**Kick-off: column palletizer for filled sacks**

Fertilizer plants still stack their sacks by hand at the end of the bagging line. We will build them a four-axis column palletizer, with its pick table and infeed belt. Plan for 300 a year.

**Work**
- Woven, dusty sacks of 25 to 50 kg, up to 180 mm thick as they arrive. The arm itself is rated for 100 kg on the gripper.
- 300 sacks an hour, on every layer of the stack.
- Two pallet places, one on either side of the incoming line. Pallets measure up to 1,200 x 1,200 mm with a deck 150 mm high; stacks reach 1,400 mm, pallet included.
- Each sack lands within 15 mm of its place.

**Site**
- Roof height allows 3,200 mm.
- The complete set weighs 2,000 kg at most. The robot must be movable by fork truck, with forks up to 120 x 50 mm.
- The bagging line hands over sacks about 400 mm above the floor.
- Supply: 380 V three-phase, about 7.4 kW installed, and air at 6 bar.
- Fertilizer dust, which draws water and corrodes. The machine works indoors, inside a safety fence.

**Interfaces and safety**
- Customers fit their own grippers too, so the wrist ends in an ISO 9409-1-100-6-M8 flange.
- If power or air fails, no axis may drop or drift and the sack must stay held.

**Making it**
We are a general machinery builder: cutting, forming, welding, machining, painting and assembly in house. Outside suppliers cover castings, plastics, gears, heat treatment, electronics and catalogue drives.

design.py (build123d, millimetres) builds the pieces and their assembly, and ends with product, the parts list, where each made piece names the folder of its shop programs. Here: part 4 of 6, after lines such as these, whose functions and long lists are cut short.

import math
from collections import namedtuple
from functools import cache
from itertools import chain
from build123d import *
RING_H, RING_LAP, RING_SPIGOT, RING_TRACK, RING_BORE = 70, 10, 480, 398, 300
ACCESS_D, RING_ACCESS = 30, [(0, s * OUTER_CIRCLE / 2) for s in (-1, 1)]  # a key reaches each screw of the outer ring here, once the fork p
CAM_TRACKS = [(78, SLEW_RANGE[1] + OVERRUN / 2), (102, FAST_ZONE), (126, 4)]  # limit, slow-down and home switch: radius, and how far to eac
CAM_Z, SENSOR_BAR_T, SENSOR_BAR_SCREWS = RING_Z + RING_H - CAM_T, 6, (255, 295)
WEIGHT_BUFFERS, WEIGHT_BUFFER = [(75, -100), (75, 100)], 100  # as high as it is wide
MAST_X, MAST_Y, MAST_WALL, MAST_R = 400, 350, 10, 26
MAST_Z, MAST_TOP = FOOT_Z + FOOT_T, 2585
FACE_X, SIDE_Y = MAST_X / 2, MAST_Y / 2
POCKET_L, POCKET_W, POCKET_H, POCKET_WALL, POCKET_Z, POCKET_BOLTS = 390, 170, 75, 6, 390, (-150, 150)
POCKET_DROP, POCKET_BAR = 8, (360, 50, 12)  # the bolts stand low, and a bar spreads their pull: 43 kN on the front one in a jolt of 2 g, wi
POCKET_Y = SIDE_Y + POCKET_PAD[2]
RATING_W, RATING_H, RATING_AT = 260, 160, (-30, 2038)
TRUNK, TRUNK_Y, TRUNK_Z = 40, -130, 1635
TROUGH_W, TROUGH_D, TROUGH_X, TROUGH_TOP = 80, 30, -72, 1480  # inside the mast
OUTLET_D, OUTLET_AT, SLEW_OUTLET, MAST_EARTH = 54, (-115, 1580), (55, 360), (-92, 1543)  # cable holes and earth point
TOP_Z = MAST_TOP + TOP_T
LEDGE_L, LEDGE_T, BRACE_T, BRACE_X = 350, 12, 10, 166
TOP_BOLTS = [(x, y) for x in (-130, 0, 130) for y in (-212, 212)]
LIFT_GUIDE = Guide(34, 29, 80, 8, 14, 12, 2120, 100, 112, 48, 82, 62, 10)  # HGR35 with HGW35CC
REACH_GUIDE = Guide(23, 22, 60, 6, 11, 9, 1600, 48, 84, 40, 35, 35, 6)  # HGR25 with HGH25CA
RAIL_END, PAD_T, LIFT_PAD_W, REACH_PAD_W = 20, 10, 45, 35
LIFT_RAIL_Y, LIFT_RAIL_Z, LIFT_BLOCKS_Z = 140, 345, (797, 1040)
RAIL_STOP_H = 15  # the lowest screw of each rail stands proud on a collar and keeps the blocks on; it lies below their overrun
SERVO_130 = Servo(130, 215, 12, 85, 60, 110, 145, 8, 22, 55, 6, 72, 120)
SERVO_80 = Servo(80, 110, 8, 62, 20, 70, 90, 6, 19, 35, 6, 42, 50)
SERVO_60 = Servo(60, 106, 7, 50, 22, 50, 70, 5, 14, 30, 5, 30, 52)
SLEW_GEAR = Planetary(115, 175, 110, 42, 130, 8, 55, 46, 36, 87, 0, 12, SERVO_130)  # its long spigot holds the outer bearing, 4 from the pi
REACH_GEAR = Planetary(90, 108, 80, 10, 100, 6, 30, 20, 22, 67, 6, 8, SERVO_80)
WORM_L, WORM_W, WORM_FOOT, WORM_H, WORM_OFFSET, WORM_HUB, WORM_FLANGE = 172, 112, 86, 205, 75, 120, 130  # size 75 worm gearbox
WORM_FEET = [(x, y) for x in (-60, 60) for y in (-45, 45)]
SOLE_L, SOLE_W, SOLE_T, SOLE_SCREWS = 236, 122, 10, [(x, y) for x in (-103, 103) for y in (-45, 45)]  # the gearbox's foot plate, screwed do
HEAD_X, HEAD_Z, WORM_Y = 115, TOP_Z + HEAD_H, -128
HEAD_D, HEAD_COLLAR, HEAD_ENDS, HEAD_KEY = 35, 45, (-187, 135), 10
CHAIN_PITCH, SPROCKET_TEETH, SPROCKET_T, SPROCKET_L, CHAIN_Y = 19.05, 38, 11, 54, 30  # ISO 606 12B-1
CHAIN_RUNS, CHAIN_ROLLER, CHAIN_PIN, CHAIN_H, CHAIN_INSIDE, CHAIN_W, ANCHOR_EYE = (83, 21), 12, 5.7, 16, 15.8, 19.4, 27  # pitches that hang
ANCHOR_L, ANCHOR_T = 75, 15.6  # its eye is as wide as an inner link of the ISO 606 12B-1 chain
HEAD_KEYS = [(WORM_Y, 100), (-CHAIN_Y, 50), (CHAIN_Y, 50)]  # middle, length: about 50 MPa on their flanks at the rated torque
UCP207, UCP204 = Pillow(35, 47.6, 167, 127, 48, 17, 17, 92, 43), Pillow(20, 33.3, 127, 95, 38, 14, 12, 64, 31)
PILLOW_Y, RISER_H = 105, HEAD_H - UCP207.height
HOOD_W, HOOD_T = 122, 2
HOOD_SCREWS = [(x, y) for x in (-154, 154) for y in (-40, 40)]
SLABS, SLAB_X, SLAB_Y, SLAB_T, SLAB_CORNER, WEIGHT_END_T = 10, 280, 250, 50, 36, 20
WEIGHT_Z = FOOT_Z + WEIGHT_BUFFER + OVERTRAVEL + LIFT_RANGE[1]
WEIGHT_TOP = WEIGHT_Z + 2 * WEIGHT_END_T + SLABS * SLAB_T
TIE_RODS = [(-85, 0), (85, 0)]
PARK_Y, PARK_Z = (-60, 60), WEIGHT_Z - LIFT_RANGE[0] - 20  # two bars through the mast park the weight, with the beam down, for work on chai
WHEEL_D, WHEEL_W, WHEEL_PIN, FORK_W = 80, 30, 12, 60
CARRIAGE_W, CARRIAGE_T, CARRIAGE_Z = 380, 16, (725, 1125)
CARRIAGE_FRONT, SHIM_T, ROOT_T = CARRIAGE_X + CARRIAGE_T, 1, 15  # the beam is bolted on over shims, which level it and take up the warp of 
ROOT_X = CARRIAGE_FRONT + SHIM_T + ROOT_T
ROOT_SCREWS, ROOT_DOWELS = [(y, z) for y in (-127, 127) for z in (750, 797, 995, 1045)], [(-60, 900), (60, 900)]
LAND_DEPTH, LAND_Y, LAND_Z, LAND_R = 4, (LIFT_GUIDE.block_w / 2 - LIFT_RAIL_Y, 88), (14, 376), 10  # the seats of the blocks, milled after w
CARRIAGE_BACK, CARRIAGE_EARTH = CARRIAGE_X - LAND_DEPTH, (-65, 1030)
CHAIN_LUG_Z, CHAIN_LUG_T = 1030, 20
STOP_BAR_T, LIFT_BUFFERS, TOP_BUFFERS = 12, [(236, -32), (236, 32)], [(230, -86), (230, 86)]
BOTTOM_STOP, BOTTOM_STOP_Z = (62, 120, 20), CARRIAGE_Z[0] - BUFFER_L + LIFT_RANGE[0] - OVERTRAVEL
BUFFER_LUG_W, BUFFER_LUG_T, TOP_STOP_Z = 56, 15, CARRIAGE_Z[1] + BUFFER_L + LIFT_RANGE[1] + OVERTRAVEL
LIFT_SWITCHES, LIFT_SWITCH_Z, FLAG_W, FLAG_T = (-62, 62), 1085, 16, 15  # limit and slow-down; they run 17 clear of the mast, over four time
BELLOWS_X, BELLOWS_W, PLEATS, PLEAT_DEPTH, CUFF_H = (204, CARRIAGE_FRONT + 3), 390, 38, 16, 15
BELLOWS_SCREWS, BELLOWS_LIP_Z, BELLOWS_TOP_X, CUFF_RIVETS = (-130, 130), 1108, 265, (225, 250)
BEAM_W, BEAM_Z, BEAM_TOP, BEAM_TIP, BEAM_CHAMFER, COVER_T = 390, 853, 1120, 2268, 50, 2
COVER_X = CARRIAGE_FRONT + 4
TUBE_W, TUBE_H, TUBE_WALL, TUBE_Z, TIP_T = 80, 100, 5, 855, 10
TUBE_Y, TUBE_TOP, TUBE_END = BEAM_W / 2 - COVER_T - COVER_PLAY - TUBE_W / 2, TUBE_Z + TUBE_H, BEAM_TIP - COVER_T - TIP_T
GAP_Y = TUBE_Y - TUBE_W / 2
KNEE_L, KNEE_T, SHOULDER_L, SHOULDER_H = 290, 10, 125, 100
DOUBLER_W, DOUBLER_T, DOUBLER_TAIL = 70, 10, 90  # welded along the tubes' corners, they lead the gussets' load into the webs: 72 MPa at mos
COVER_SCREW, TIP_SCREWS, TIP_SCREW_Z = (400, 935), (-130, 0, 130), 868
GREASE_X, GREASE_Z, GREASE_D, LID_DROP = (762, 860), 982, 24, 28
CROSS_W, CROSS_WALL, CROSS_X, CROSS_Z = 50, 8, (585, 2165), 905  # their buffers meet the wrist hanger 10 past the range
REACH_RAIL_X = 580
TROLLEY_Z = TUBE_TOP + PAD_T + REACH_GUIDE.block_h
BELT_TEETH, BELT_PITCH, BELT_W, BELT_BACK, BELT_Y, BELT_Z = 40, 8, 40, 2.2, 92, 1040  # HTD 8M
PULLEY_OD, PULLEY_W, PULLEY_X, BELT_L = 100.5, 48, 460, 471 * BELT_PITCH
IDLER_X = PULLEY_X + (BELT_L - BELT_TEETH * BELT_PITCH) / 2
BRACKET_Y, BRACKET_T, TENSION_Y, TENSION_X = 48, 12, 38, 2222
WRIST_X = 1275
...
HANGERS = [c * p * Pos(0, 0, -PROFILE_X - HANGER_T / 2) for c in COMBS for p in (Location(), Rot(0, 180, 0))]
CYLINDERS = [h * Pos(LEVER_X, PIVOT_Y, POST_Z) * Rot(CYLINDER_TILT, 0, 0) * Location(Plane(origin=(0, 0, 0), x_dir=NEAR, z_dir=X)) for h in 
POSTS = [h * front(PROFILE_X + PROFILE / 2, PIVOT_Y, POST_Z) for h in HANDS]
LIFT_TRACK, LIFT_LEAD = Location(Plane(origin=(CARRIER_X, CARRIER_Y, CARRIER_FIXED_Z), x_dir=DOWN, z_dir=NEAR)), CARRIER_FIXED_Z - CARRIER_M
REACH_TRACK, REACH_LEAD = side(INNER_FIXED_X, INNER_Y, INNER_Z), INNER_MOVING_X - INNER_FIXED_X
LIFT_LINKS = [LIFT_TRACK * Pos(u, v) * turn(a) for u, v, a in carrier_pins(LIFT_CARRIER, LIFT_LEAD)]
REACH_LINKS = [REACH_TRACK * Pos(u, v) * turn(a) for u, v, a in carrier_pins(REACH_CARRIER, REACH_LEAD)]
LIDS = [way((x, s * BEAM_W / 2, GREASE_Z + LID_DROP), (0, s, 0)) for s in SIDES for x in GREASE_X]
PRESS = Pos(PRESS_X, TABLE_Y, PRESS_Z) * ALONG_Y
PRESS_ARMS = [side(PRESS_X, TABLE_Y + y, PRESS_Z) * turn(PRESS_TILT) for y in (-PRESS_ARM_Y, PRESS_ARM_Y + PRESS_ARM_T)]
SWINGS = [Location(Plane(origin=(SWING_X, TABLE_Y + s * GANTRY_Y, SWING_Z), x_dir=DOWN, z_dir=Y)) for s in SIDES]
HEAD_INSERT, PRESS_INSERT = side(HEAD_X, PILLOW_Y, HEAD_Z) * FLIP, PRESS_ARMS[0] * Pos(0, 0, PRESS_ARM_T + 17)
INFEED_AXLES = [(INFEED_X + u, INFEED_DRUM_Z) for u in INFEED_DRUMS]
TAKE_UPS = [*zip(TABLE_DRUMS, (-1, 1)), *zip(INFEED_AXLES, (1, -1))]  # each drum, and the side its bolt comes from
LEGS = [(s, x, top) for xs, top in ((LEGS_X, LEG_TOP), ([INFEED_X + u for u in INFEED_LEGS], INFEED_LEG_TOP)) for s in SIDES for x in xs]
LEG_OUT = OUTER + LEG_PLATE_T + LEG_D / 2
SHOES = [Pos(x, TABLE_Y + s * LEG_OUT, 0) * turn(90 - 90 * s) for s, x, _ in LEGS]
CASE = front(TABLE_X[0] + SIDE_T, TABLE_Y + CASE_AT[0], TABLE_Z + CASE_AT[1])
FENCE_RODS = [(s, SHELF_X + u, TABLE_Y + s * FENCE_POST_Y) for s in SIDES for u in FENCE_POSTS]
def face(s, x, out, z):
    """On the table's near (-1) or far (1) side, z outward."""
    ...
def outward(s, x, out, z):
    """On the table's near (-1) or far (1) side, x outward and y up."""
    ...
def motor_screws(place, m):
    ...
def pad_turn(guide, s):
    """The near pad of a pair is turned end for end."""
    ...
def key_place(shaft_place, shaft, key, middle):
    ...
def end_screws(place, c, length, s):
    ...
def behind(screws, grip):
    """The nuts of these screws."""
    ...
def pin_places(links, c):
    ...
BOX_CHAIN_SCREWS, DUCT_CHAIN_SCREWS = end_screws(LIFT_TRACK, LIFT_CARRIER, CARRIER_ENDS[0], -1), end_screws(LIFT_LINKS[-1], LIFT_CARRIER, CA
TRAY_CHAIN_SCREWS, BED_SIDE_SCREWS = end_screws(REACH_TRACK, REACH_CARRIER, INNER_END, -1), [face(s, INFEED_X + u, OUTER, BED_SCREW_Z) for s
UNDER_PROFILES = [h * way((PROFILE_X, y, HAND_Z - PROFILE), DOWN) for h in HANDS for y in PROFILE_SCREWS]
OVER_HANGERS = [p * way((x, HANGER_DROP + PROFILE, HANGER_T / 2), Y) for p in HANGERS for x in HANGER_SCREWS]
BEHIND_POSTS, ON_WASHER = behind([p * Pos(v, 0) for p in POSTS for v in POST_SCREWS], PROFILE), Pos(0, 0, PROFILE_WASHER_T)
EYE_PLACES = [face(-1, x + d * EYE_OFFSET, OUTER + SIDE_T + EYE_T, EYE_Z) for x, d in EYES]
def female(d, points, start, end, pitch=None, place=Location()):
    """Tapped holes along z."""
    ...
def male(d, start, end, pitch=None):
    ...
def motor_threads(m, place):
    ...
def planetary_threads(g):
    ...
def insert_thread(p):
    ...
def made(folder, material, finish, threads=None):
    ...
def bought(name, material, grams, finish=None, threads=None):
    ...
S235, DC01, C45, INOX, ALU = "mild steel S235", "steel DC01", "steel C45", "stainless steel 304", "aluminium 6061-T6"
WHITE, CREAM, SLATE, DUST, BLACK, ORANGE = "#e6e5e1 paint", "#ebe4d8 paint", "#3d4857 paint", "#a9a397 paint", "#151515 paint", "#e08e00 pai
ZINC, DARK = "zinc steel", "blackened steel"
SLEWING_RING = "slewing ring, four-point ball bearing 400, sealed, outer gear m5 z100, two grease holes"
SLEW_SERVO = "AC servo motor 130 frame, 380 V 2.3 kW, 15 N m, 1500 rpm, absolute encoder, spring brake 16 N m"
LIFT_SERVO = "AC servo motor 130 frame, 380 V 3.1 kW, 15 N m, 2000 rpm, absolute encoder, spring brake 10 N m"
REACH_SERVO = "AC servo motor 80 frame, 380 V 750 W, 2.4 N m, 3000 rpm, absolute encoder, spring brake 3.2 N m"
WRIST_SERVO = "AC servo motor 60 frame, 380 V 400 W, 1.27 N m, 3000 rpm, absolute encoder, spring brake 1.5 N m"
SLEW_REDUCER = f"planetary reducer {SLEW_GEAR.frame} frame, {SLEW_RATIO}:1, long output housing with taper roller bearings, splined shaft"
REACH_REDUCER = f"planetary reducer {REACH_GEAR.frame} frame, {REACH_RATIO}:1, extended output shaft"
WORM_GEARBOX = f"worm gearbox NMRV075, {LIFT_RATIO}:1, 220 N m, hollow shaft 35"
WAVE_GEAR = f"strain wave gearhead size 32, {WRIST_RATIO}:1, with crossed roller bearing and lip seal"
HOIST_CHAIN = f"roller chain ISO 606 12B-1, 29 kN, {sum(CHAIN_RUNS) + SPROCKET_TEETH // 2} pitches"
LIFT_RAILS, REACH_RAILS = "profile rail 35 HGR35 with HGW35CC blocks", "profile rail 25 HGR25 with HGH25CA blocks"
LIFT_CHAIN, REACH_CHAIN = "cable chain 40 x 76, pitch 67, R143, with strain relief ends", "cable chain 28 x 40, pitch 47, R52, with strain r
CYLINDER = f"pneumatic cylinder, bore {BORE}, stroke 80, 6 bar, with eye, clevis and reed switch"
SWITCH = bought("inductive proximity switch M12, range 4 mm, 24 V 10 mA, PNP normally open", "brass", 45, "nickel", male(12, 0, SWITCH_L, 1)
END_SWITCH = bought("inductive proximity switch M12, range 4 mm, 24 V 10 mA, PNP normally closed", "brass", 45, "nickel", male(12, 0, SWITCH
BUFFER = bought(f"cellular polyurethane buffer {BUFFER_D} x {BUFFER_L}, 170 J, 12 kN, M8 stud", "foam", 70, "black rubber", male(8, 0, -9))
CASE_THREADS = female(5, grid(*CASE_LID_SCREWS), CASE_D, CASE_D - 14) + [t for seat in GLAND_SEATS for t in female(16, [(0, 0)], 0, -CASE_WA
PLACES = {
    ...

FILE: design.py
    "Cable trunk": [Pos(-FACE_X - TRUNK / 2, TRUNK_Y, TRUNK_Z)],
    "Trunk bush": [way((-FACE_X - TRUNK / 2, TRUNK_Y, z), d) for z, d in ((TRUNK_Z, Z), (TOP_Z, DOWN))],
    "Mast grommet": [side(OUTLET_AT[0], -SIDE_Y, OUTLET_AT[1]), way((-FACE_X, *SLEW_OUTLET), BACK)],
    "Access plug": [Pos(*p, MAST_Z) for p in RING_ACCESS] + [way((-FACE_X, y, PARK_Z), BACK) for y in PARK_Y],
    "Cable trough": [Pos(TROUGH_X, MAST_WALL + TROUGH_D / 2 - SIDE_Y, POCKET_Z)],
    "Limit flag": LIFT_FLAGS[0],
    "Slow-down flag": LIFT_FLAGS[1],
    "Bottom stop": [Pos(FACE_X, 0, BOTTOM_STOP_Z - BOTTOM_STOP[2])],
    "Top stop": [Pos(*p, TOP_STOP_Z) for p in TOP_BUFFERS],
    "Top buffer": [way((*p, TOP_STOP_Z), DOWN) for p in TOP_BUFFERS],
    "Rating plate": [side(RATING_AT[0], -SIDE_Y, RATING_AT[1])],
    "Pocket pad": [turn(a) * side(0, -SIDE_Y, POCKET_Z) for a in (0, 180)],
    "Fork pocket": [turn(a) * front(-POCKET_L / 2, -POCKET_Y - POCKET_W / 2, POCKET_Z) for a in (0, 180)],
    "Pocket bar": [turn(a) * side(0, -POCKET_Y - POCKET_WALL, POCKET_Z) for a in (0, 180)],
    "Pocket bolt, thread lock": [way((x, s * (POCKET_Y + POCKET_WALL + POCKET_BAR[2]), POCKET_Z - POCKET_DROP), (0, s, 0)) for s in SIDES for x in POCKET_BOLTS],
    "Lift rail": [upright(FACE_X + PAD_T, s * LIFT_RAIL_Y, LIFT_RAIL_Z) for s in SIDES],
    "Lift rail screw": LIFT_RAIL_SEATS[2:],
    "Rail stop collar": LIFT_RAIL_SEATS[:2],
    "Rail stop screw": [p * Pos(0, 0, RAIL_STOP_H) for p in LIFT_RAIL_SEATS[:2]],
    "Lift block": [upright(FACE_X + PAD_T, s * LIFT_RAIL_Y, z) for z in LIFT_BLOCKS_Z for s in SIDES],
    # counterweight
    "Weight end": WEIGHT_ENDS,
    "Weight slab": [Pos(0, 0, WEIGHT_Z + WEIGHT_END_T + k * SLAB_T) for k in range(SLABS)],
    "Tie rod": [Pos(*p, WEIGHT_TOP + 20) for p in TIE_RODS],
    "Tie rod nut": [way((*p, z), d) for z, d in ((WEIGHT_Z, DOWN), (WEIGHT_TOP, Z)) for p in TIE_RODS],
    "Guide wheel": WHEELS,
    "Wheel pin": [p * Pos(0, 0, -FORK_W / 2) for p in WHEELS],
    "Weight anchor": [Pos(0, s * CHAIN_Y, ANCHOR_Z[1]) for s in SIDES],
    "Weight anchor nut": [Pos(0, s * CHAIN_Y, WEIGHT_TOP) for s in SIDES],
    # lift head
    "Top plate": [Pos(0, 0, MAST_TOP)],
    "Top bolt": [Pos(*p, TOP_Z) for p in TOP_BOLTS],
    "Top nut": [way((*p, MAST_TOP - LEDGE_T), DOWN) for p in TOP_BOLTS],
    "Worm gearbox housing": [WORM],
    "Worm": [LIFT_MOTOR],
    "Worm wheel": [HEAD * Pos(0, 0, WORM_Y)],
    "Gearbox screw": [way((HEAD_X + x, WORM_Y + y, TOP_Z), DOWN) for x, y in WORM_FEET],
    "Gearbox sole": [Pos(HEAD_X, WORM_Y, TOP_Z)],
    "Sole washer": [Pos(HEAD_X + x, WORM_Y + y, TOP_Z + SOLE_T) for x, y in SOLE_SCREWS],
    "Sole screw, thread lock": [Pos(HEAD_X + x, WORM_Y + y, TOP_Z + SOLE_T + WASHER[10][2]) for x, y in SOLE_SCREWS],
    "Lift motor case": [LIFT_MOTOR],
    "Lift motor rotor": [LIFT_MOTOR],
    "Lift motor screw": motor_screws(LIFT_MOTOR, SERVO_130),
    "Head shaft": [HEAD],
    "Gearbox key": [key_place(HEAD, HEAD_D, HEAD_KEY, WORM_Y)],
    "Sprocket key": [key_place(HEAD, HEAD_D, HEAD_KEY, z) for z, _ in HEAD_KEYS[1:]],
    "Sprocket": SPROCKETS,
    "Sprocket set screw": [p * SPROCKET_GRUB * Pos(0, 0, HEAD_D / 2 + 16) for p in SPROCKETS],
    "Head shaft washer": [HEAD * way((0, 0, WORM_Y - WORM_HUB / 2), DOWN)],
    "Head shaft screw, thread lock": [HEAD * way((0, 0, WORM_Y - WORM_HUB / 2 - 4), DOWN)],
    "Bearing riser": [Pos(HEAD_X, PILLOW_Y, TOP_Z)],
    "Head bearing housing": [side(HEAD_X, PILLOW_Y, HEAD_Z)],
    "Head bearing insert": [HEAD_INSERT],
    "Head bearing set screw": [HEAD_INSERT * grub_seat(UCP207) * Pos(0, 0, HEAD_D / 2 + 8)],
    "Head bearing washer": [Pos(HEAD_X + x, PILLOW_Y, TOP_Z + RISER_H + UCP207.foot) for x, _ in PILLOW_BOLTS],
    "Head bearing screw": [Pos(HEAD_X + x, PILLOW_Y, TOP_Z + RISER_H + UCP207.foot + WASHER[12][2]) for x, _ in PILLOW_BOLTS],
    "Hood band": [side(HEAD_X, 0, TOP_Z)],
    "Hood cheek": [side(HEAD_X, y, TOP_Z) for y in (HOOD_T - HOOD_W / 2, HOOD_W / 2)],
    "Hood screw": [Pos(HEAD_X + x, y, TOP_Z + HOOD_T) for x, y in HOOD_SCREWS],
    # carriage and beam
    "Carriage plate": [front(CARRIAGE_BACK, 0, CARRIAGE_Z[0])],
    "Carriage screw": [way((CARRIAGE_FRONT, y, z), X) for y, z in CARRIAGE_SCREWS],
    "Stop bar": [Pos(CARRIAGE_BACK, 0, CARRIAGE_Z[0])],
    "Lift buffer": [way((*p, CARRIAGE_Z[0]), DOWN) for p in LIFT_BUFFERS],
    "Chain lug": [Pos(CARRIAGE_BACK, 0, CHAIN_LUG_Z)],
    "Buffer lug": [Pos(CARRIAGE_BACK, 0, CARRIAGE_Z[1] - BUFFER_LUG_T / 2) * p * Pos(0, 0, -BUFFER_LUG_T / 2) for p in (FLIP, Location())],
    "Carriage anchor": [Pos(CHAIN_X, s * CHAIN_Y, ANCHOR_Z[0]) for s in SIDES],
    "Anchor lock nut": [Pos(CHAIN_X, s * CHAIN_Y, CHAIN_LUG_Z + CHAIN_LUG_T) for s in SIDES],
    "Anchor load nut": [way((CHAIN_X, s * CHAIN_Y, CHAIN_LUG_Z), DOWN) for s in SIDES],
    "Connecting link": [side(x, s * CHAIN_Y, z + ANCHOR_EYE) for x, z in zip((CHAIN_X, 0), ANCHOR_Z) for s in SIDES],
    "Lift limit switch": LIFT_SENSORS[:1],
    "Lift slow-down switch": LIFT_SENSORS[1:],
    "Lift switch nut": [way((CARRIAGE_FRONT, y, LIFT_SWITCH_Z), X) for y in LIFT_SWITCHES],
    "Root plate": [front(ROOT_X - ROOT_T, 0, CARRIAGE_Z[0])],
    "Root shim": [way((CARRIAGE_FRONT, y, z), X) for y, z in ROOT_SCREWS],
    "Root screw, thread lock": [way((ROOT_X, y, z), X) for y, z in ROOT_SCREWS],
    "Root dowel": [way((ROOT_X - 30, y, z), X) for y, z in ROOT_DOWELS],
    "Beam tube": [front(ROOT_X, s * TUBE_Y, TUBE_Z + TUBE_H / 2) for s in SIDES],
    "Cross member": [p * side(0, GAP_Y, 0) for p in CROSSES],
    "Knee doubler": [Pos(ROOT_X, s * TUBE_Y, TUBE_Z - DOUBLER_T) for s in SIDES],
    "Shoulder doubler": [Pos(ROOT_X, s * TUBE_Y, TUBE_TOP) for s in SIDES],
    "Knee": [side(ROOT_X, s * TUBE_Y + KNEE_T / 2, TUBE_Z - DOUBLER_T) for s in SIDES],
    "Shoulder gusset": [side(ROOT_X, s * TUBE_Y + KNEE_T / 2, TUBE_TOP + DOUBLER_T) for s in SIDES],
    "Tip plate": [front(TUBE_END, 0, TUBE_Z)],
    "Reach rail pad": [Pos(REACH_RAIL_X, s * TUBE_Y, TUBE_TOP) * pad_turn(REACH_GUIDE, s) for s in SIDES],
    "Motor bracket": [side(PULLEY_X, BRACKET_Y + BRACKET_T, BELT_Z)],
    "Idler bracket": [side(IDLER_X, BRACKET_Y + BRACKET_T, BELT_Z)],
    "Tension lug": [front(TENSION_X, BRACKET_Y, BELT_Z)],
    "Chain tray": [Pos(TRAY_X[0], 0, TUBE_Z)],
    "Tray nut": behind(TRAY_CHAIN_SCREWS, 5 + TRAY_T),
    "Cable clip": [Pos(x, CLIP_Y, TUBE_TOP) for x in CLIPS_X],
    "Duct plate": [Pos(0, 0, z) for z in (DUCT_Z[0], DUCT_Z[1] - DUCT_T)],
    "Duct wall": [Pos(0, 0, DUCT_Z[0] + DUCT_T)],
    "Duct nut": behind(DUCT_CHAIN_SCREWS, 5 + DUCT_WALL),
    "Bellows": [Pos(0, 0, CARRIAGE_Z[1])],
    "Bellows top screw": [Pos(BELLOWS_TOP_X, y, TOP_Z) for y in BELLOWS_SCREWS],
    "Bellows foot screw": [way((BELLOWS_X[1], y, BELLOWS_LIP_Z), X) for y in BELLOWS_SCREWS],
    "Beam cover": [Pos(COVER_X, 0, BEAM_Z)],
    "Beam cap": [Pos(BEAM_TIP - COVER_T, 0, BEAM_Z)],
    "Cover screw": [way((COVER_SCREW[0], s * BEAM_W / 2, COVER_SCREW[1]), (0, s, 0)) for s in SIDES] + [way((BEAM_TIP, y, TIP_SCREW_Z), X) for y in TIP_SCREWS],
    "Grease lid": [side(x, y, GREASE_Z + LID_DROP) for y in (-BEAM_W / 2, BEAM_W / 2 + COVER_T) for x in GREASE_X],
    "Lid screw": [p * Pos(0, 0, COVER_T) for p in LIDS],
    "Lid nut": [p * Pos(0, 0, -COVER_T) * FLIP for p in LIDS],
    # reach
    "Reach rail": [Pos(REACH_RAIL_X, s * TUBE_Y, TUBE_TOP + PAD_T) for s in SIDES],
    "Reach rail screw": [Pos(REACH_RAIL_X + x, s * TUBE_Y, TUBE_TOP + PAD_T + REACH_GUIDE.h - REACH_GUIDE.sink) for s in SIDES for x in rail_holes(REACH_GUIDE)],
    "Reach block": [Pos(WRIST_X + x, s * TUBE_Y, TUBE_TOP + PAD_T) for x in TROLLEY_BLOCKS for s in SIDES],
    "Reach buffer": [p * way((CROSS_W / 2, 0, 0), X) for p in CROSSES],
    "Reach limit switch": [Pos(*p, DISC_Z + DISC_T + SWITCH_GAP) for p in REACH_SWITCHES],
    "Reach switch nut": [way((*p, z), d) for z, d in ((TUBE_Z + TRAY_T, Z), (TUBE_Z, DOWN)) for p in REACH_SWITCHES],
    "Reach reducer housing": [REACH_DRIVE],
    "Reach reducer input": [REACH_DRIVE],
    "Reach reducer output": [REACH_DRIVE],
    "Reach reducer screw": [REACH_DRIVE * Pos(*p, BRACKET_T) for p in polar(REACH_GEAR.circle, 4, 45)],
    "Reach motor case": [REACH_MOTOR],
    "Reach motor rotor": [REACH_MOTOR],
    "Reach motor screw": motor_screws(REACH_MOTOR, SERVO_80),
    "Drive pulley": [REACH_DRIVE * Pos(0, 0, BELT_Y - BRACKET_Y)],
    "Pulley washer": [REACH_DRIVE * Pos(0, 0, BELT_Y - BRACKET_Y + PULLEY_W / 2)],
    "Pulley screw, thread lock": [REACH_DRIVE * Pos(0, 0, BELT_Y - BRACKET_Y + PULLEY_W / 2 + 3)],
    "Idler pulley": [IDLER],
    "Idler sleeve": [IDLER],
    "Tension block": [side(IDLER_X, BRACKET_Y, BELT_Z)],
    "Idler screw": [IDLER * Pos(0, 0, PULLEY_W / 2 + 2)],
    "Tension screw": [way((TENSION_X + 8, TENSION_Y, BELT_Z), X)],
    "Reach belt": [side(PULLEY_X, BELT_Y, BELT_Z)],
    "Trolley plate": [Pos(WRIST_X, 0, TROLLEY_Z)],
    "Trolley screw": [Pos(WRIST_X + x, y, TROLLEY_Z + TROLLEY_T) for x, y in TROLLEY_SCREWS],
    "Belt clamp": [Pos(WRIST_X, BELT_Y, CLAMP_Z)],
    "Clamp plate": [Pos(WRIST_X, BELT_Y, CLAMP_Z - BELT_BACK - CLAMP_T)],
    "Clamp screw": [Pos(WRIST_X + x, BELT_Y + y, TROLLEY_Z + TROLLEY_T) for x, y in CLAMP_SCREWS],
    # wrist
    "Hanger flange": [Pos(WRIST_X, 0, TROLLEY_Z - HANGER_FLANGE_T)],
    "Wrist hanger": [Pos(WRIST_X, 0, DISC_Z + DISC_T)],
    "Wrist disc": [Pos(WRIST_X, 0, DISC_Z)],
    "Wrist guard": [Pos(WRIST_X, 0, DISC_Z + DISC_T - GUARD_H)],
    "Wrist grommet": [Pos(WRIST_X + HOSE_HOLE[0], HOSE_HOLE[1], z) for z in (DISC_Z + DISC_T, HAND_Z + HAND_T)],
    "Hanger screw": [Pos(WRIST_X + x, y, TROLLEY_Z + TROLLEY_T) for x, y in HANGER_BOLTS],
    "Hanger dowel": [Pos(WRIST_X + x, y, TROLLEY_Z - 10) for x, y in HANGER_DOWELS],
    "Wrist gear housing": [WRIST],
    "Wave generator": [WRIST],
    "Flexspline": [WRIST * turn(-90)],
    "Wrist gear screw": [WRIST * Pos(*p, WAVE_FLANGE_T) for p in polar(WAVE_CIRCLE, WAVE_SCREWS, 22.5)],
    "Wrist motor case": [WRIST_MOTOR],
    "Wrist motor rotor": [WRIST_MOTOR],
    "Wrist motor screw": motor_screws(WRIST_MOTOR, SERVO_60),
    "Tool flange": [Pos(WRIST_X, 0, TOOL_Z)],
    "Tool flange screw": [way((WRIST_X + x, y, TOOL_Z + TOOL_RECESS), DOWN) for x, y in polar(WAVE_HUB_CIRCLE, 6)],
    "Tool dowel": [way((WRIST_X + x, y, TOOL_Z + 12), DOWN) for x, y in TOOL_PIN],
    # gripper
    "Gripper plate": [Pos(WRIST_X, 0, HAND_Z)],
    "Gripper screw": [way((WRIST_X + x, y, HAND_Z), DOWN) for x, y in polar(TOOL_CIRCLE, 6, 30)],
    "Gripper profile": [h * turn(180) * side(-PROFILE_X, 0, POST_Z) for h in HANDS],
    "Profile sleeve": [p * Pos(0, 0, -PROFILE) for p in UNDER_PROFILES + BEHIND_POSTS + OVER_HANGERS],
    "Profile washer": UNDER_PROFILES + BEHIND_POSTS + OVER_HANGERS,
    "Profile screw, thread lock": [p * ON_WASHER for p in UNDER_PROFILES],
    "Bearing hanger": HANGERS,
    "Bearing hanger screw, thread lock": [p * ON_WASHER for p in OVER_HANGERS],
    "Comb bearing outer": [p * Pos(0, 0, HANGER_T - BEARING_W) for p in HANGERS],
    "Comb bearing inner": [p * Pos(0, 0, HANGER_T - BEARING_W) for p in HANGERS],
    "Comb shaft": [c * FLIP for c in COMBS],
    "Arm key": [key_place(c * FLIP, JOURNAL, JOURNAL_KEY, COMB_KEYS[0][0]) for c in COMBS],
    "Lever key": [key_place(c * FLIP, JOURNAL, JOURNAL_KEY, COMB_KEYS[1][0]) for c in COMBS],
    "Comb lever": [c * Pos(0, 0, -LEVER_X - LEVER_T / 2) for c in COMBS],
    "Comb arm": [c * Pos(0, 0, s * ARM_X - ARM_T / 2) for c in COMBS for s in SIDES],
    "Comb hub": [c * Pos(0, 0, z) for c in COMBS for z in (-HUB_FACES[1] - HUB_L, -HUB_FACES[0])],
    "Comb washer": [c * way((0, 0, s * (ARM_X + ARM_T / 2)), (0, 0, s)) for c in COMBS for s in SIDES],
    "Comb shaft screw, thread lock": [c * way((0, 0, s * (ARM_X + ARM_T / 2 + 2)), (0, 0, s)) for c in COMBS for s in SIDES],
    "Comb bar": [h * side(0, -TINE_Y, z) for h in HANDS for z in BARS_Z],
    "Bar screw": [h * way((s * ARM_X, -TINE_Y - TINE_T - ARM_W, z), NEAR) for h in HANDS for s in SIDES for z in BARS_Z],
    "Tine": [h * front(x, -TINE_Y, TINE_Z[0]) for h in HANDS for x in TINES_X],
    "Tine screw": [h * way((x, -TINE_Y - TINE_T, z), NEAR) for h in HANDS for x in TINES_X for z in BARS_Z],
    "Cylinder post": POSTS,
    "Post foot": POSTS,
    "Post screw, thread lock": [p * ON_WASHER for p in BEHIND_POSTS],
    "Post washer": [p * Pos(0, 0, CYLINDER_POST[-1][2]) for p in POSTS],
    "Post end screw, thread lock": [p * Pos(0, 0, CYLINDER_POST[-1][2] + 2) for p in POSTS],
    "Cylinder barrel": CYLINDERS,
    "Piston rod": CYLINDERS,
    "Check valve": [p * PORTS[0] for p in CYLINDERS],
    "Clevis screw": [p * Pos(CYLINDER_L, 0, CLEVIS_W / 2) for p in CYLINDERS],
    "Clevis nut": [p * way((CYLINDER_L, 0, -CLEVIS_W / 2), DOWN) for p in CYLINDERS],
    "Gripper valve": [Pos(WRIST_X, VALVE_Y, HAND_Z) * FLIP],
    "Valve screw": [way((WRIST_X + x, VALVE_Y, HAND_Z - 30), DOWN) for x in VALVE_SCREWS],
    # cable ways
    "Box hanger": [Pos(0, -SIDE_Y, BOX_Z[0])],
    "Box nut": behind(BOX_CHAIN_SCREWS, 5 + BOX_T),
    "Box side": [Pos(0, -SIDE_Y, BOX_Z[0])],
    "Box band": [front(BOX_X[0] + BOX_T + 0.5, -SIDE_Y, BOX_Z[0])],
    "Box hanger screw, thread lock": [side(x, -SIDE_Y - BOX_T, z) for x, z in BOX_SCREWS[:3] + GUIDE_SCREWS],
    "Box screw, thread lock": [side(x, -SIDE_Y - BOX_T, z) for x, z in BOX_SCREWS[3:]],
    "Box gland": [way((BOX_X[0], *BOX_GLAND[0]), BACK)],

    "Gland nut": [way((BOX_X[0] + BOX_T, *BOX_GLAND[0]), X)],
    "Power gland": [way((BOX_X[0], *BOX_GLAND[1]), BACK)],
    "Power gland nut": [way((BOX_X[0] + BOX_T, *BOX_GLAND[1]), X)],
    "Terminal board": [side(BOARD_AT[0], -SIDE_Y - BOARD_LIFT, BOARD_AT[1])],
    "Board spacer": [side(x, -SIDE_Y, z) for x, z in BOARD_SCREWS],
    "Board screw": [side(x, -SIDE_Y - BOARD_LIFT - BOARD_T, z) for x, z in BOARD_SCREWS],
    "Chain guide": [Pos(0, -SIDE_Y, GUIDE_Z)],
    "Lift chain fixed end": [LIFT_TRACK],
    "Lift chain link": LIFT_LINKS[:-1],
    "Lift chain moving end": LIFT_LINKS[-1:],
    "Lift chain end pin": pin_places(LIFT_LINKS[:1], LIFT_CARRIER),
    "Lift chain pin": pin_places(LIFT_LINKS[1:], LIFT_CARRIER),
    "Lift chain fixed screw": BOX_CHAIN_SCREWS,
    "Lift chain moving screw": DUCT_CHAIN_SCREWS,
    "Reach chain fixed end": [REACH_TRACK],
    "Reach chain link": REACH_LINKS[:-1],
    "Reach chain moving end": REACH_LINKS[-1:],
    "Reach chain pin": pin_places(REACH_LINKS, REACH_CARRIER),
    "Reach chain fixed screw": TRAY_CHAIN_SCREWS,
    "Reach chain moving screw": end_screws(REACH_LINKS[-1], REACH_CARRIER, INNER_END, 1),
    # pick table
    "Table side": [side(0, TABLE_Y + y, 0) for y in (-HALF, OUTER)],
    "End wall": [Pos(TABLE_X[0], TABLE_Y, TABLE_Z)],
    "End wall screw": [face(s, x, OUTER + SIDE_T, z) for s in SIDES for x, z in END_WALL_SCREWS],
    "End bumper": [way((TABLE_X[0], TABLE_Y + y, TABLE_Z + z), BACK) for y, z in BUMPERS],
    "Terminal box": [CASE],
    "Terminal box screw": [CASE * Pos(*p, CASE_WALL) for p in grid(*CASE_SCREWS)],
    "Terminal gland": [CASE * seat for seat in GLAND_SEATS],
    "Terminal lid": [CASE * Pos(0, 0, CASE_D)],
    "Terminal lid screw": [CASE * Pos(*p, CASE_D + CASE_LID_T) for p in grid(*CASE_LID_SCREWS)],
    "Side strip": [face(s, x, OUTER, z) for s in SIDES for x, z in STRIPS],
    "Snub strip": [face(-1, x, OUTER + SIDE_T / 2, z) * Rot(0, 180 * k, 0) * Pos(0, 0, -SIDE_T / 2) for k, (x, z) in enumerate(TABLE_DRUMS)],
    "Tie bar": [side(x, TABLE_Y, z) for x, z in TIES],
    "Roller shell": [side(x, TABLE_Y, z) for x, z in UPPER],
    "Roller axle": [side(x, TABLE_Y, z) for x, z in UPPER],
    "Belt idler": [side(x, TABLE_Y, z) for x, z in IDLERS],
    "Idler stub": [side(x, TABLE_Y, z) for x, z in IDLERS],
    "Roller screw, thread lock": [face(s, x, OUTER, z) for s in SIDES for x, z in UPPER] + [face(-1, RETURN[0], OUTER, RETURN[1])],
    "Strip screw": [face(s, x, OUTER + SIDE_T, z) for s in SIDES for x, z in LOWER + TIES if s > 0 or z != LOWER_Z or x not in dict(EYES)] + [face(-1, x, OUTER + SIDE_T, z) for x, z in SNUBS],
    "Strip nut": [face(1, x, HALF, z) * FLIP for x, z in LOWER],
    "Drum motor shell": [side(x, TABLE_Y, z) for x, z in (TABLE_DRUMS[0], INFEED_AXLES[0])],
    "Drum motor stator": [side(x, TABLE_Y, z) for x, z in (TABLE_DRUMS[0], INFEED_AXLES[0])],
    "Idler drum shell": [side(x, TABLE_Y, z) for x, z in (TABLE_DRUMS[1], INFEED_AXLES[1])],
    "Idler drum axle": [side(x, TABLE_Y, z) for x, z in (TABLE_DRUMS[1], INFEED_AXLES[1])],
    "Table belt": [side(0, TABLE_Y - TABLE_BELT_Y, 0)],
    "Take-up lug": [Location(Plane(origin=(x + d * (TAKE_UP + TAKE_UP_T), TABLE_Y + s * OUTER, z), x_dir=(-d, 0, 0), z_dir=(0, s, 0))) for (x, z), d in TAKE_UPS for s in SIDES],
    "Take-up bolt": [way((x + d * (TAKE_UP + TAKE_UP_T + TAKE_UP_TAIL), TABLE_Y + s * (OUTER + TAKE_UP_OUT), z), (d, 0, 0)) for (x, z), d in TAKE_UPS for s in SIDES],
    "Take-up nut": [way((x + d * TAKE_UP, TABLE_Y + s * (OUTER + TAKE_UP_OUT), z), (-d, 0, 0)) for (x, z), d in TAKE_UPS for s in SIDES],
    "Take-up outer nut": [way((x + d * (TAKE_UP + TAKE_UP_T), TABLE_Y + s * (OUTER + TAKE_UP_OUT), z), (d, 0, 0)) for (x, z), d in TAKE_UPS for s in SIDES],
    "Leg plate": [face(s, x, OUTER, top) for s, x, top in LEGS],
    "Table leg": [Pos(x, TABLE_Y + s * LEG_OUT, SHOE_T) for s, x, _ in LEGS[:4]],
    "Infeed leg": [Pos(x, TABLE_Y + s * LEG_OUT, SHOE_T) for s, x, _ in LEGS[4:]],
    "Leg shoe": SHOES,
    "Shoe stud": [p * Pos(*SHOE_HOLE, 20) for p in SHOES],
    "Shoe nut": [p * Pos(*SHOE_HOLE, SHOE_T) for p in SHOES],
    "Leg screw": [face(s, x + u, OUTER + LEG_PLATE_T, top + v) for s, x, top in LEGS for u, v in LEG_SCREWS],
    "Table plate": [face(-1, TABLE_PLATE[2], OUTER, TABLE_PLATE[3])],
    "Mark plate": [side(MAST_MARK[0], -SIDE_Y, MAST_MARK[1]), face(-1, TABLE_MARK[0], OUTER, TABLE_MARK[1])],
    "Eye bracket": [face(-1, x, OUTER + SIDE_T + EYE_T / 2, LOWER_Z) * Rot(0, 90 - 90 * d, 0) * Pos(0, 0, -EYE_T / 2) for x, d in EYES],
    "Eye screw": [face(-1, x, OUTER + SIDE_T + EYE_T, LOWER_Z) for x, _ in EYES],
    "Photo eye": EYE_PLACES,
    "Photo eye nut": behind(EYE_PLACES, EYE_T),
    "Shelf": [outward(s, SHELF_X, OUTER, SHELF_Z) for s in SIDES],
    "Shelf rib": [outward(s, SHELF_X + u, OUTER, SHELF_Z) * Pos(0, 0, -SIDE_T / 2) for u in SHELF_RIBS for s in SIDES],
    "Gantry post": [Pos(GANTRY_X, TABLE_Y + s * GANTRY_Y, SHELF_Z) * turn(-90 * s) for s in SIDES],
    "Gantry beam": [Location(Plane(origin=(GANTRY_X, TABLE_Y - GANTRY_Y - GANTRY / 2, GANTRY_TOP - GANTRY / 2), x_dir=DOWN, z_dir=Y))],
    "Gantry jib": [Location(Plane(origin=(GANTRY_X - GANTRY / 2, TABLE_Y, JIB_Z), x_dir=NEAR, z_dir=BACK))],
    "Swing pad": [front(SWING_PAD_X, TABLE_Y + s * GANTRY_Y, SWING_Z) for s in SIDES],
    "Swing bearing": SWINGS,
    "Swing bearing insert": SWINGS,
    "Swing set screw": [p * grub_seat(UCP204) * Pos(0, 0, PRESS_SHAFT / 2 + 5) for p in SWINGS],
    "Swing bearing washer": [way((SWING_PAD_X - UCP204.foot, TABLE_Y + s * GANTRY_Y, z), BACK) for s in SIDES for z in SWING_BOLTS],
    "Swing bearing screw": [way((SWING_PAD_X - UCP204.foot - 2, TABLE_Y + s * GANTRY_Y, z), BACK) for s in SIDES for z in SWING_BOLTS],
    "Swing shaft": [side(SWING_X, TABLE_Y, SWING_Z)],
    "Press arm": PRESS_ARMS,
    "Press bar": [Pos(HANG_X, TABLE_Y, PRESS_BAR_Z)],
    "Height rod": [Pos(HANG_X, TABLE_Y, PRESS_BAR_Z + HEIGHT_ROD_L)],
    "Height nut": [Pos(HANG_X, TABLE_Y, PRESS_BAR_Z + PRESS_BAR[1])],
    "Height buffer": [Pos(HANG_X, TABLE_Y, JIB_Z + JIB / 2)],
    "Height washer": [Pos(HANG_X, TABLE_Y, JIB_Z + JIB / 2 + HEIGHT_PAD[2])],
    "Height lock nut": [Pos(HANG_X, TABLE_Y, JIB_Z + JIB / 2 + HEIGHT_PAD[2] + 3)],
    "Press tube": [PRESS],
    "Press disc": [PRESS * f * Pos(0, 0, PRESS_L / 2 - 6) for f in (FLIP, Location())],
    "Press shaft": [PRESS],
    "Press key": [key_place(PRESS, PRESS_SHAFT, 6, PRESS_KEY[0])],
    "Press bearing housing": [PRESS_ARMS[0] * Pos(0, 0, PRESS_ARM_T)],
    "Press bearing insert": [PRESS_INSERT],
    "Press bearing set screw": [PRESS_INSERT * grub_seat(UCP204) * Pos(0, 0, PRESS_SHAFT / 2 + 5)],
    "Press bearing washer": [PRESS_ARMS[0] * Pos(x, 0, PRESS_ARM_T + 11) for x in FLANGE_BOLTS],
    "Press bearing screw": [PRESS_ARMS[0] * Pos(x, 0, PRESS_ARM_T + 13) for x in FLANGE_BOLTS],
    "Press gearmotor case": [PRESS_ARMS[1] * FLIP],
    "Press gearmotor hub": [PRESS * Pos(0, 0, PRESS_ARM_Y + PRESS_ARM_T)],
    "Press gearmotor screw": [PRESS_ARMS[1] * Pos(*p, PRESS_ARM_T) for p in GEARMOTOR_BOLTS],
    "Fence": [outward(s, SHELF_X, FENCE_Y, FENCE_Z) for s in SIDES],
    "Fence arm": [Pos(x, y, FENCE_Z + FENCE_H) * turn(90 * s) for s, x, y in FENCE_RODS],
    "Fence rod": [Pos(x, y, SHELF_Z + 185) for _, x, y in FENCE_RODS],
    "Fence nut": [Pos(x, y, z) for z in (SHELF_Z, FENCE_Z + FENCE_H - HEXAGON[12][2], FENCE_Z + FENCE_H + SIDE_T, SHELF_Z - SIDE_T - HEXAGON[12][2]) for _, x, y in FENCE_RODS],
    # infeed
    "Infeed side": [outward(s, INFEED_X, HALF, 0) for s in SIDES],
    "Infeed bed": [front(INFEED_X, TABLE_Y, 0)],
    "Bed nut": behind(BED_SIDE_SCREWS, SIDE_T + 3),
    "Bed screw": BED_SIDE_SCREWS,
    "Infeed belt": [side(INFEED_X, TABLE_Y, INFEED_DRUM_Z)],
    "Infeed guide": [outward(s, INFEED_X + s * CHUTE_SHIFT, CHUTE_Y, INFEED_Z[1]) for s in SIDES],
    "Guide screw": [Pos(INFEED_X + s * CHUTE_SHIFT + u, TABLE_Y + s * CHUTE_SCREW_Y, INFEED_Z[1] + 2) for s in SIDES for u in CHUTE_SCREWS],
}

# ================================================================ what each piece is
PIECES = {
    # base
    "Floor flange": made("floor_flange", S235, DUST),
    "Base drum": made("base_drum", S235, SLATE),
    "Seat ring": made("seat_ring", S235, SLATE),
    "Base rib": made("base_rib", S235, SLATE),
    "Connector plate": made("connector_plate", S235, SLATE),
    "Slew stop": made("slew_stop", S235, SLATE),
    "Power connector": bought("keyed heavy connector Han 10 B with locking levers, 500 V 40 A: two CD modules (3 x 40 A, 4 x 10 A) and an EE module (8 x 16 A)", "aluminium", 260, "grey paint"),
    "Signal connector": bought("keyed heavy connector Han 10 B with locking levers, for encoders and 24 V signals: three DDD modules (51 x 10 A)", "aluminium", 220, "grey paint"),
    "Connector": bought("keyed heavy connector Han 10 B with locking levers, modular, 500 V 16 A", "aluminium", 220, "grey paint"),
    "Connector screw": {"bought": "ISO4762 M4x10"},
    "Air coupling": bought("bulkhead air coupling M16 for 8 mm hose", "brass", 50, threads=male(16, 0, -12, 1.5)),
    "Hatch cover": made("hatch_cover", DC01, SLATE),
    "Hatch screw": {"bought": "ISO7380 M6x12", "finish": ZINC},
    "Anchor stud": {"bought": "ROD M20x70"},
    "Anchor nut": {"bought": "ISO4032 M20"},
    "Cable saddle": bought("saddle clamp 45 x 37 for a cable bundle, rubber lined", "steel", 70, ZINC),
    "Saddle screw": {"bought": "ISO4762 M6x16"},
    "Earth screw": bought("earth screw M6 x 8 with serrated washer and ring lug", "steel", 6, ZINC, male(6, 0, -6)),
    "Slew buffer": BUFFER,
    "Sensor bar": made("sensor_bar", S235, ZINC, female(12, [(r, 0) for r, _ in CAM_TRACKS], 0, SENSOR_BAR_T, 1)),
    "Sensor bar screw": {"bought": "ISO4762 M6x16"},
    "Slew limit switch": SWITCH,
    "Slow-down switch": SWITCH,
    "Home switch": SWITCH,
    "Home switch nut": {"bought": "ISO4035 M12x1"},
    # slew
    "Slewing ring outer": bought(SLEWING_RING, "steel", 26000),
    "Slewing ring inner": bought(SLEWING_RING, "steel", 24000, threads=female(8, GREASE_HOLES, RING_LAP, RING_LAP + 9, 1)),
    "Outer ring screw": {"bought": "ISO4762 M16x65"},
    "Inner ring screw": {"bought": "ISO4762 M16x80"},
    "Grease nipple": bought("grease nipple DIN 71412 A M8 x 1", "steel", 5, ZINC, male(8, 0, -5.5, 1)),
    "Turntable": made("turntable", S235, WHITE),
    "Slew cam": made("slew_cam", S235, ZINC),
    "Cam screw, thread lock": {"bought": "ISO10642 M6x20"},
    "Cable sleeve": bought("flanged cable sleeve 110 with split strain relief insert", "PA6", 310, "black plastic"),
    "Sleeve screw": {"bought": "ISO4762 M5x16"},
    "Skirt tab": made("skirt_tab", S235, WHITE),
    "Striker": made("striker", S235, WHITE),
    "Skirt half": made("skirt_half", DC01, CREAM),
    "Skirt screw, thread lock": {"bought": "ISO7380 M5x10"},
    "Drive plate": made("drive_plate", S235, WHITE),
    "Drive plate washer": {"bought": "ISO7089 M12"},
    "Drive plate screw": {"bought": "ISO4762 M12x40"},
    "Slew reducer housing": bought(SLEW_REDUCER, "steel", 8000, "#3a3630 paint", planetary_threads(SLEW_GEAR)),
    "Slew reducer input": bought(SLEW_REDUCER, "steel", 900),
    "Slew reducer output": bought(SLEW_REDUCER, "steel", 2600, threads=female(12, [(0, 0)], SLEW_GEAR.end, SLEW_GEAR.end - 24)),
    "Slew reducer screw": {"bought": "ISO4762 M8x30"},
    "Pinion": made("pinion", "alloy steel 42CrMo4", "steel"),
    "Pinion washer": bought("shaft end washer 13.5 x 54 x 4", "steel", 65, ZINC),
    "Pinion screw, thread lock": {"bought": "ISO4017 M12x25"},
    "Slew motor case": bought(SLEW_SERVO, "aluminium", 10500, BLACK),
    "Slew motor rotor": bought(SLEW_SERVO, "steel", 4200),
    "Slew motor screw": {"bought": "ISO4762 M8x25"},
    "Weight buffer": bought(f"cellular polyurethane buffer {WEIGHT_BUFFER} x {WEIGHT_BUFFER}, M12 stud", "foam", 600, "black rubber", male(12, 0, -13)),
    # mast
    "Mast foot": made("mast_foot", S235, WHITE),
    "Mast dowel": {"bought": "ISO2338 20x35"},
    "Mast bolt": {"bought": "ISO4017 M16x35"},
    "Mast": made("mast", S235, WHITE),
    "Lift rail pad": made("lift_rail_pad", S235, "#5a554a paint"),
    "Top ledge": made("top_ledge", S235, WHITE),
    "Ledge brace": made("ledge_brace", S235, WHITE),
    "Lifting lug": made("lifting_lug", S235, WHITE),
    "Cable trunk": made("cable_trunk", S235, "#b9b0a4 paint"),
    "Trunk bush": bought("cable grommet for 40 x 40 tube", "rubber", 7, "black rubber"),
    "Mast grommet": bought("cable grommet for a 54 hole", "rubber", 8, "black rubber"),
    "Access plug": bought("blanking grommet for a 30 hole", "rubber", 5, "#d8d8d4 rubber"),
    "Cable trough": made("cable_trough", S235, WHITE),
    "Limit flag": made("limit_flag", S235, WHITE),
    "Slow-down flag": made("slow_down_flag", S235, WHITE),
    "Bottom stop": made("bottom_stop", S235, WHITE),
    "Top stop": made("top_stop", S235, WHITE),
    "Top buffer": BUFFER,
    "Rating plate": made("rating_plate", INOX, "stainless steel"),
    "Pocket pad": made("pocket_pad", S235, WHITE),
    "Fork pocket": made("fork_pocket", S235, "#5b463e paint"),
    "Pocket bar": made("pocket_bar", S235, ZINC),
    "Pocket bolt, thread lock": {"bought": "ISO4017 M16x40"},
    "Lift rail": bought(LIFT_RAILS, "steel", 13400, DARK),
    "Lift rail screw": {"bought": "ISO4762 M8x25"},
    "Rail stop collar": bought(f"steel spacer sleeve 8.4 x 13 x {RAIL_STOP_H}", "steel", 9, ZINC),
    "Rail stop screw": {"bought": "ISO4762 M8x40", "finish": ZINC},
    "Lift block": bought(LIFT_RAILS, "steel", 1560, DARK, female(10, grid(LIFT_GUIDE.along, LIFT_GUIDE.across), LIFT_GUIDE.block_h, LIFT_GUIDE.block_h - 1.6 * LIFT_GUIDE.thread)),
    # counterweight
    "Weight end": made("weight_end", S235, SLATE, female(12, [(0, -CHAIN_Y), (0, CHAIN_Y)], 0, WEIGHT_END_T)),
    "Weight slab": made("weight_slab", S235, SLATE),
    "Tie rod": {"bought": "ROD M16x580"},
    "Tie rod nut": {"bought": "ISO4032 M16"},
    "Guide wheel": bought("polyamide guide wheel 80 x 30, bore 12", "PA6", 140, "white plastic"),
    "Wheel pin": {"bought": "ISO2338 12x60"},
    "Weight anchor": bought("anchor bolt M12 for 12B-1 roller chain", "steel", 110, ZINC, male(12, 0, -ANCHOR_L)),
    "Weight anchor nut": {"bought": "ISO4032 M12"},
    # lift head
    "Top plate": made("top_plate", S235, WHITE),
    "Top bolt": {"bought": "ISO4017 M12x45"},
    "Top nut": {"bought": "ISO4032 M12"},
    "Worm gearbox housing": bought(WORM_GEARBOX, "aluminium", 5200, "#9a9c98 paint", female(10, WORM_FEET, -WORM_FOOT, 18 - WORM_FOOT) + motor_threads(SERVO_130, WORM_INPUT)),
    "Worm": bought(WORM_GEARBOX, "steel", 1500),
    "Worm wheel": bought(WORM_GEARBOX, "steel", 2600, DARK),
    "Gearbox screw": {"bought": "ISO10642 M10x25"},
    "Gearbox sole": made("gearbox_sole", S235, WHITE),
    "Sole washer": {"bought": "ISO7089 M10"},
    "Sole screw, thread lock": {"bought": "ISO4762 M10x25", "finish": ZINC},
    "Lift motor case": bought(LIFT_SERVO, "aluminium", 10500, BLACK),
    "Lift motor rotor": bought(LIFT_SERVO, "steel", 4200),
    "Lift motor screw": {"bought": "ISO4762 M8x25", "finish": ZINC},
    "Head shaft": made("head_shaft", C45, "steel"),
    "Gearbox key": bought("parallel key DIN 6885 A 10 x 100", "steel", 60),
    "Sprocket key": bought("parallel key DIN 6885 A 10 x 50", "steel", 30),
    "Sprocket": bought("sprocket 12B-1, 38 teeth, hardened, hub on both sides, bore 35", "steel", 4400, DARK, female(8, [(0, 0)], 35, HEAD_D / 2, place=SPROCKET_GRUB)),
    "Sprocket set screw": {"bought": "ISO4026 M8x16"},
    "Head shaft washer": bought("large washer ISO 7094 M12", "steel", 40, DARK),
    "Head shaft screw, thread lock": {"bought": "ISO4017 M12x25"},
    "Bearing riser": made("bearing_riser", S235, WHITE),
    "Head bearing housing": bought("pillow block ball bearing UCP207", "cast iron", 1250, BLACK),
    "Head bearing insert": bought("pillow block ball bearing UCP207", "steel", 350, threads=insert_thread(UCP207)),
    "Head bearing set screw": {"bought": "ISO4026 M5x8"},
    "Head bearing washer": {"bought": "ISO7089 M12"},
    "Head bearing screw": {"bought": "ISO4762 M12x80"},
    "Hood band": made("hood_band", DC01, WHITE),
    "Hood cheek": made("hood_cheek", DC01, WHITE),
    "Hood screw": {"bought": "ISO7380 M6x12", "finish": ZINC},
    # carriage and beam
    "Carriage plate": made("carriage_plate", S235, WHITE, female(12, [(y, LIFT_SWITCH_Z - CARRIAGE_Z[0]) for y in LIFT_SWITCHES], 0, LAND_DEPTH + CARRIAGE_T, 1)),
    "Carriage screw": {"bought": "ISO4762 M10x30", "finish": ZINC},
    "Stop bar": made("stop_bar", S235, WHITE),
    "Lift buffer": BUFFER,
    "Chain lug": made("chain_lug", S235, WHITE),
    "Buffer lug": made("buffer_lug", S235, WHITE),
    "Carriage anchor": bought("anchor bolt M12 for 12B-1 roller chain", "steel", 110, ZINC, male(12, 0, -ANCHOR_L)),
    "Anchor lock nut": {"bought": "ISO4032 M12"},
    "Anchor load nut": {"bought": "ISO4032 M12"},
    "Connecting link": bought(f"connecting link with spring clip, at each end of a {HOIST_CHAIN}", "steel", 22, DARK),
    "Lift limit switch": END_SWITCH,
    "Lift slow-down switch": END_SWITCH,
    "Lift switch nut": {"bought": "ISO4035 M12x1"},
    "Root plate": made("root_plate", S235, WHITE),
    "Root shim": bought("laminated shim washer 13 x 24 x 1, peeled to fit", "steel", 3),
    "Root screw, thread lock": {"bought": "ISO4762 M12x30", "finish": ZINC},
    "Root dowel": {"bought": "ISO2338 12x30"},
    "Beam tube": made("beam_tube", S235, WHITE),
    "Cross member": made("cross_member", S235, WHITE),
    "Knee doubler": made("knee_doubler", S235, WHITE),
    "Shoulder doubler": made("shoulder_doubler", S235, WHITE),
    "Knee": made("knee", S235, WHITE),
    "Shoulder gusset": made("shoulder_gusset", S235, WHITE),
    "Tip plate": made("tip_plate", S235, WHITE),
    "Reach rail pad": made("reach_rail_pad", S235, WHITE),
    "Motor bracket": made("motor_bracket", S235, WHITE),
    "Idler bracket": made("idler_bracket", S235, WHITE),
    "Tension lug": made("tension_lug", S235, WHITE),
    "Chain tray": made("chain_tray", DC01, WHITE),
    "Tray nut": {"bought": "CLINCH M5"},
    "Cable clip": bought("self-adhesive cable clip for 4 mm", "PA6", 1, "black plastic"),
    "Duct plate": made("duct_plate", S235, WHITE),
    "Duct wall": made("duct_wall", DC01, WHITE),
    "Duct nut": {"bought": "CLINCH M5"},
    "Bellows": bought("pleated bellows of coated fabric with end frames", "fabric", 2500, "#1d1f24 fabric", female(5, [(BELLOWS_TOP_X, y) for y in BELLOWS_SCREWS], MAST_TOP - CARRIAGE_Z[1], MAST_TOP - CARRIAGE_Z[1] - 12)),
    "Bellows top screw": {"bought": "ISO4762 M5x25"},
    "Bellows foot screw": {"bought": "ISO7380 M5x12"},
    "Beam cover": made("beam_cover", DC01, CREAM),
    "Beam cap": made("beam_cap", DC01, CREAM),
    "Cover screw": {"bought": "ISO7380 M5x10"},
    "Grease lid": made("grease_lid", DC01, CREAM),
    "Lid screw": {"bought": "ISO7380 M5x12", "finish": ZINC},
    "Lid nut": {"bought": "ISO7040 M5"},
    # reach
    "Reach rail": bought(REACH_RAILS, "steel", 5100),
    "Reach rail screw": {"bought": "ISO4762 M6x20"},
    "Reach block": bought(REACH_RAILS, "steel", 510, threads=female(6, grid(REACH_GUIDE.along, REACH_GUIDE.across), REACH_GUIDE.block_h, REACH_GUIDE.block_h - 1.6 * REACH_GUIDE.thread)),
    "Reach buffer": BUFFER,
    "Reach limit switch": END_SWITCH,
    "Reach switch nut": {"bought": "ISO4035 M12x1"},
    "Reach reducer housing": bought(REACH_REDUCER, "steel", 2700, DARK, planetary_threads(REACH_GEAR)),
    "Reach reducer input": bought(REACH_REDUCER, "steel", 250),
    "Reach reducer output": bought(REACH_REDUCER, "steel", 650, threads=female(8, [(0, 0)], REACH_GEAR.end, REACH_GEAR.end - 24)),
    "Reach reducer screw": {"bought": "ISO4762 M6x25"},
    "Reach motor case": bought(REACH_SERVO, "aluminium", 2400, BLACK),
    "Reach motor rotor": bought(REACH_SERVO, "steel", 700),
    "Reach motor screw": {"bought": "ISO4762 M6x20"},
    "Drive pulley": bought("toothed pulley HTD 8M, 40 teeth, bore 22", "aluminium", 950),
    "Pulley washer": bought("large washer ISO 7094 M8", "steel", 13, ZINC),
    "Pulley screw, thread lock": {"bought": "ISO4762 M8x20"},
    "Idler pulley": bought("idler pulley HTD 8M, 40 teeth, on two ball bearings", "aluminium", 900),
    "Idler sleeve": bought("idler pulley HTD 8M, 40 teeth, on two ball bearings", "steel", 300),
    "Tension block": made("tension_block", S235, ZINC),
    "Idler screw": {"bought": "ISO4762 M16x90"},
    "Tension screw": {"bought": "ISO4017 M8x25"},
    "Reach belt": bought(f"toothed belt HTD 8M x 40, 8 mm pitch, steel cord, open length of {BELT_L}", "rubber", 1000, "black rubber"),
    "Trolley plate": made("trolley_plate", ALU, "aluminium"),
    "Trolley screw": {"bought": "ISO4762 M6x20"},
    "Belt clamp": made("belt_clamp", ALU, "aluminium"),
    "Clamp plate": made("clamp_plate", S235, ZINC),
    "Clamp screw": {"bought": "ISO4762 M6x40"},
    # wrist
    "Hanger flange": made("hanger_flange", S235, BLACK),
    "Wrist hanger": made("wrist_hanger", S235, BLACK),
    "Wrist disc": made("wrist_disc", S235, BLACK),
    "Wrist guard": made("wrist_guard", S235, BLACK),
    "Wrist grommet": bought("cable grommet for a 24 hole", "rubber", 4, "black rubber"),
    "Hanger screw": {"bought": "ISO4762 M8x25"},
    "Hanger dowel": {"bought": "ISO2338 8x20"},
    "Wrist gear housing": bought(WAVE_GEAR, "steel", 2700, DARK, motor_threads(SERVO_60, Pos(0, 0, -WAVE_BACK))),
    "Wave generator": bought(WAVE_GEAR, "steel", 450),
    "Flexspline": bought(WAVE_GEAR, "steel", 1100, threads=female(8, polar(WAVE_HUB_CIRCLE, 6), WAVE_OUT, WAVE_OUT - 14)),
    "Wrist gear screw": {"bought": "ISO4762 M6x25"},
    "Wrist motor case": bought(WRIST_SERVO, "aluminium", 1250, BLACK),
    "Wrist motor rotor": bought(WRIST_SERVO, "steel", 350),
    "Wrist motor screw": {"bought": "ISO4762 M5x16"},
    "Tool flange": made("tool_flange", C45, DARK),
    "Tool flange screw": {"bought": "ISO4762 M8x20"},
    "Tool dowel": {"bought": "ISO2338 8x20"},
    # gripper
    "Gripper plate": made("gripper_plate", S235, BLACK),
    "Gripper screw": {"bought": "ISO4762 M8x25"},
    "Gripper profile": made("gripper_profile", "aluminium 6063-T6", "aluminium"),
    "Profile sleeve": bought("steel spacer sleeve 8.4 x 13 s6 x 40, chamfered", "steel", 24, DARK),
    "Profile washer": bought("large washer ISO 7093 M8", "steel", 6, DARK),
    "Profile screw, thread lock": {"bought": "ISO4762 M8x55"},
    "Bearing hanger": made("bearing_hanger", ALU, BLACK),
    "Bearing hanger screw, thread lock": {"bought": "ISO4762 M8x55"},
    "Comb bearing outer": {"bought": "BEARING 6204"},
    "Comb bearing inner": {"bought": "BEARING 6204"},
    "Comb shaft": made("comb_shaft", C45, "steel"),
    "Arm key": bought(f"parallel key DIN 6885 A 6 x {ARM_KEY_L}", "steel", 14),
    "Lever key": bought(f"parallel key DIN 6885 A 6 x {ARM_KEY_L}", "steel", 14),
    "Comb lever": made("comb_lever", INOX, "stainless steel"),
    "Comb arm": made("comb_arm", INOX, "stainless steel"),
    "Comb hub": made("comb_hub", INOX, "stainless steel"),
    "Comb washer": bought("large washer ISO 7094 M6", "steel", 5, ZINC),
    "Comb shaft screw, thread lock": {"bought": "ISO4762 M6x16"},
    "Comb bar": made("comb_bar", INOX, "stainless steel"),
    "Bar screw": {"bought": "ISO4762 M8x30", "material": INOX, "finish": "stainless steel"},
    "Tine": made("tine", INOX, "stainless steel"),
    "Tine screw": {"bought": "ISO7380 M6x16", "material": INOX, "finish": "stainless steel"},
    "Cylinder post": made("cylinder_post", "structural steel S355", DARK),
    "Post foot": made("post_foot", S235, DARK),
    "Post screw, thread lock": {"bought": "ISO4762 M8x55"},
    "Post washer": bought("large washer ISO 7094 M6", "steel", 5, ZINC),
    "Post end screw, thread lock": {"bought": "ISO4762 M6x12"},
    "Cylinder barrel": bought(CYLINDER, "aluminium", 1650, "#2b2b2b paint", female(16, [(0, 0)], 0, -12, 1.5, PORTS[0])),
    "Piston rod": bought(CYLINDER, "steel", 750),
    "Check valve": bought("pilot-operated check valve with throttle, M16 x 1.5, for 6 mm hose", "brass", 60, "nickel", male(16, 0, -9, 1.5)),
    "Clevis screw": bought("shoulder screw ISO 7379 12 x 25, M10", "steel", 45, DARK, male(10, -CLEVIS_W, -CLEVIS_W - 16)),
    "Clevis nut": {"bought": "ISO7040 M10"},
    "Gripper valve": bought("5/2 double solenoid valve G1/4, 24 V 3 W, with silencers, Y fittings and a terminal cap", "aluminium", 320, BLACK),
    "Valve screw": {"bought": "ISO4762 M4x40"},
    # cable ways
    "Box hanger": made("box_hanger", DC01, WHITE),
    "Box nut": {"bought": "CLINCH M5"},
    "Box side": made("box_side", DC01, WHITE),
    "Box band": made("box_band", DC01, WHITE),
    "Box hanger screw, thread lock": {"bought": "ISO4762 M6x12", "finish": ZINC},
    "Box screw, thread lock": {"bought": "ISO4762 M6x12", "finish": ZINC},
    "Box gland": bought("cable gland M16 for cables to 10 mm", "PA6", 10, "black plastic", male(16, 0, -12, 1.5)),
    "Gland nut": {"bought": "ISO4035 M16x1.5"},
    "Power gland": bought("cable gland M20 for cables of 10 to 14 mm", "PA6", 14, "black plastic", male(20, 0, -15, 1.5)),
    "Power gland nut": {"bought": "ISO4035 M20x1.5"},
    "Terminal board": made("terminal_board", "FR4", "green"),
    "Board spacer": bought("nylon spacer 3.2 x 6 x 6", "PA6", 1, "white plastic"),
    "Board screw": {"bought": "ISO4762 M3x12"},
    "Chain guide": made("chain_guide", DC01, WHITE),
    "Lift chain fixed end": bought(LIFT_CHAIN, "PA6", 80, "black plastic"),
    "Lift chain link": bought(LIFT_CHAIN, "PA6", 85, "black plastic"),
    "Lift chain moving end": bought(LIFT_CHAIN, "PA6", 80, "black plastic"),
    "Lift chain end pin": bought("pin of the cable chain's end link, 16", "PA6", 3, "black plastic"),
    "Lift chain pin": bought("pin of the cable chain, 16", "PA6", 3, "#f2b705 plastic"),
    "Lift chain fixed screw": {"bought": "ISO7380 M5x12"},
    "Lift chain moving screw": {"bought": "ISO7380 M5x12"},
    "Reach chain fixed end": bought(REACH_CHAIN, "PA6", 20, "black plastic"),
    "Reach chain link": bought(REACH_CHAIN, "PA6", 22, "black plastic"),
    "Reach chain moving end": bought(REACH_CHAIN, "PA6", 20, "black plastic"),
    "Reach chain pin": bought("pin of the cable chain, 10", "PA6", 1, "#f2b705 plastic"),
    "Reach chain fixed screw": {"bought": "ISO7380 M5x12"},
    "Reach chain moving screw": {"bought": "ISO7380 M5x12"},
    # pick table
    "Table side": made("table_side", S235, WHITE),
    "End wall": made("end_wall", S235, WHITE),
    "End wall screw": {"bought": "ISO7380 M6x12", "finish": ZINC},
    "End bumper": bought("rubber buffer 30 x 15, M8 stud", "rubber", 25, "black rubber", male(8, 0, -9)),

    "Terminal box": bought("die-cast terminal box 230 x 90 x 60, IP66, with flange opening, gasket and six M16 entries", "aluminium", 560, "grey paint", CASE_THREADS),
    "Terminal box screw": {"bought": "ISO4762 M5x10", "finish": ZINC},
    "Terminal gland": bought("cable gland M16 for cables of 4 to 8 mm", "PA6", 10, "black plastic", male(16, 0, -12, 1.5)),
    "Terminal lid": bought("lid of the terminal box, with gasket", "aluminium", 220, "grey paint"),
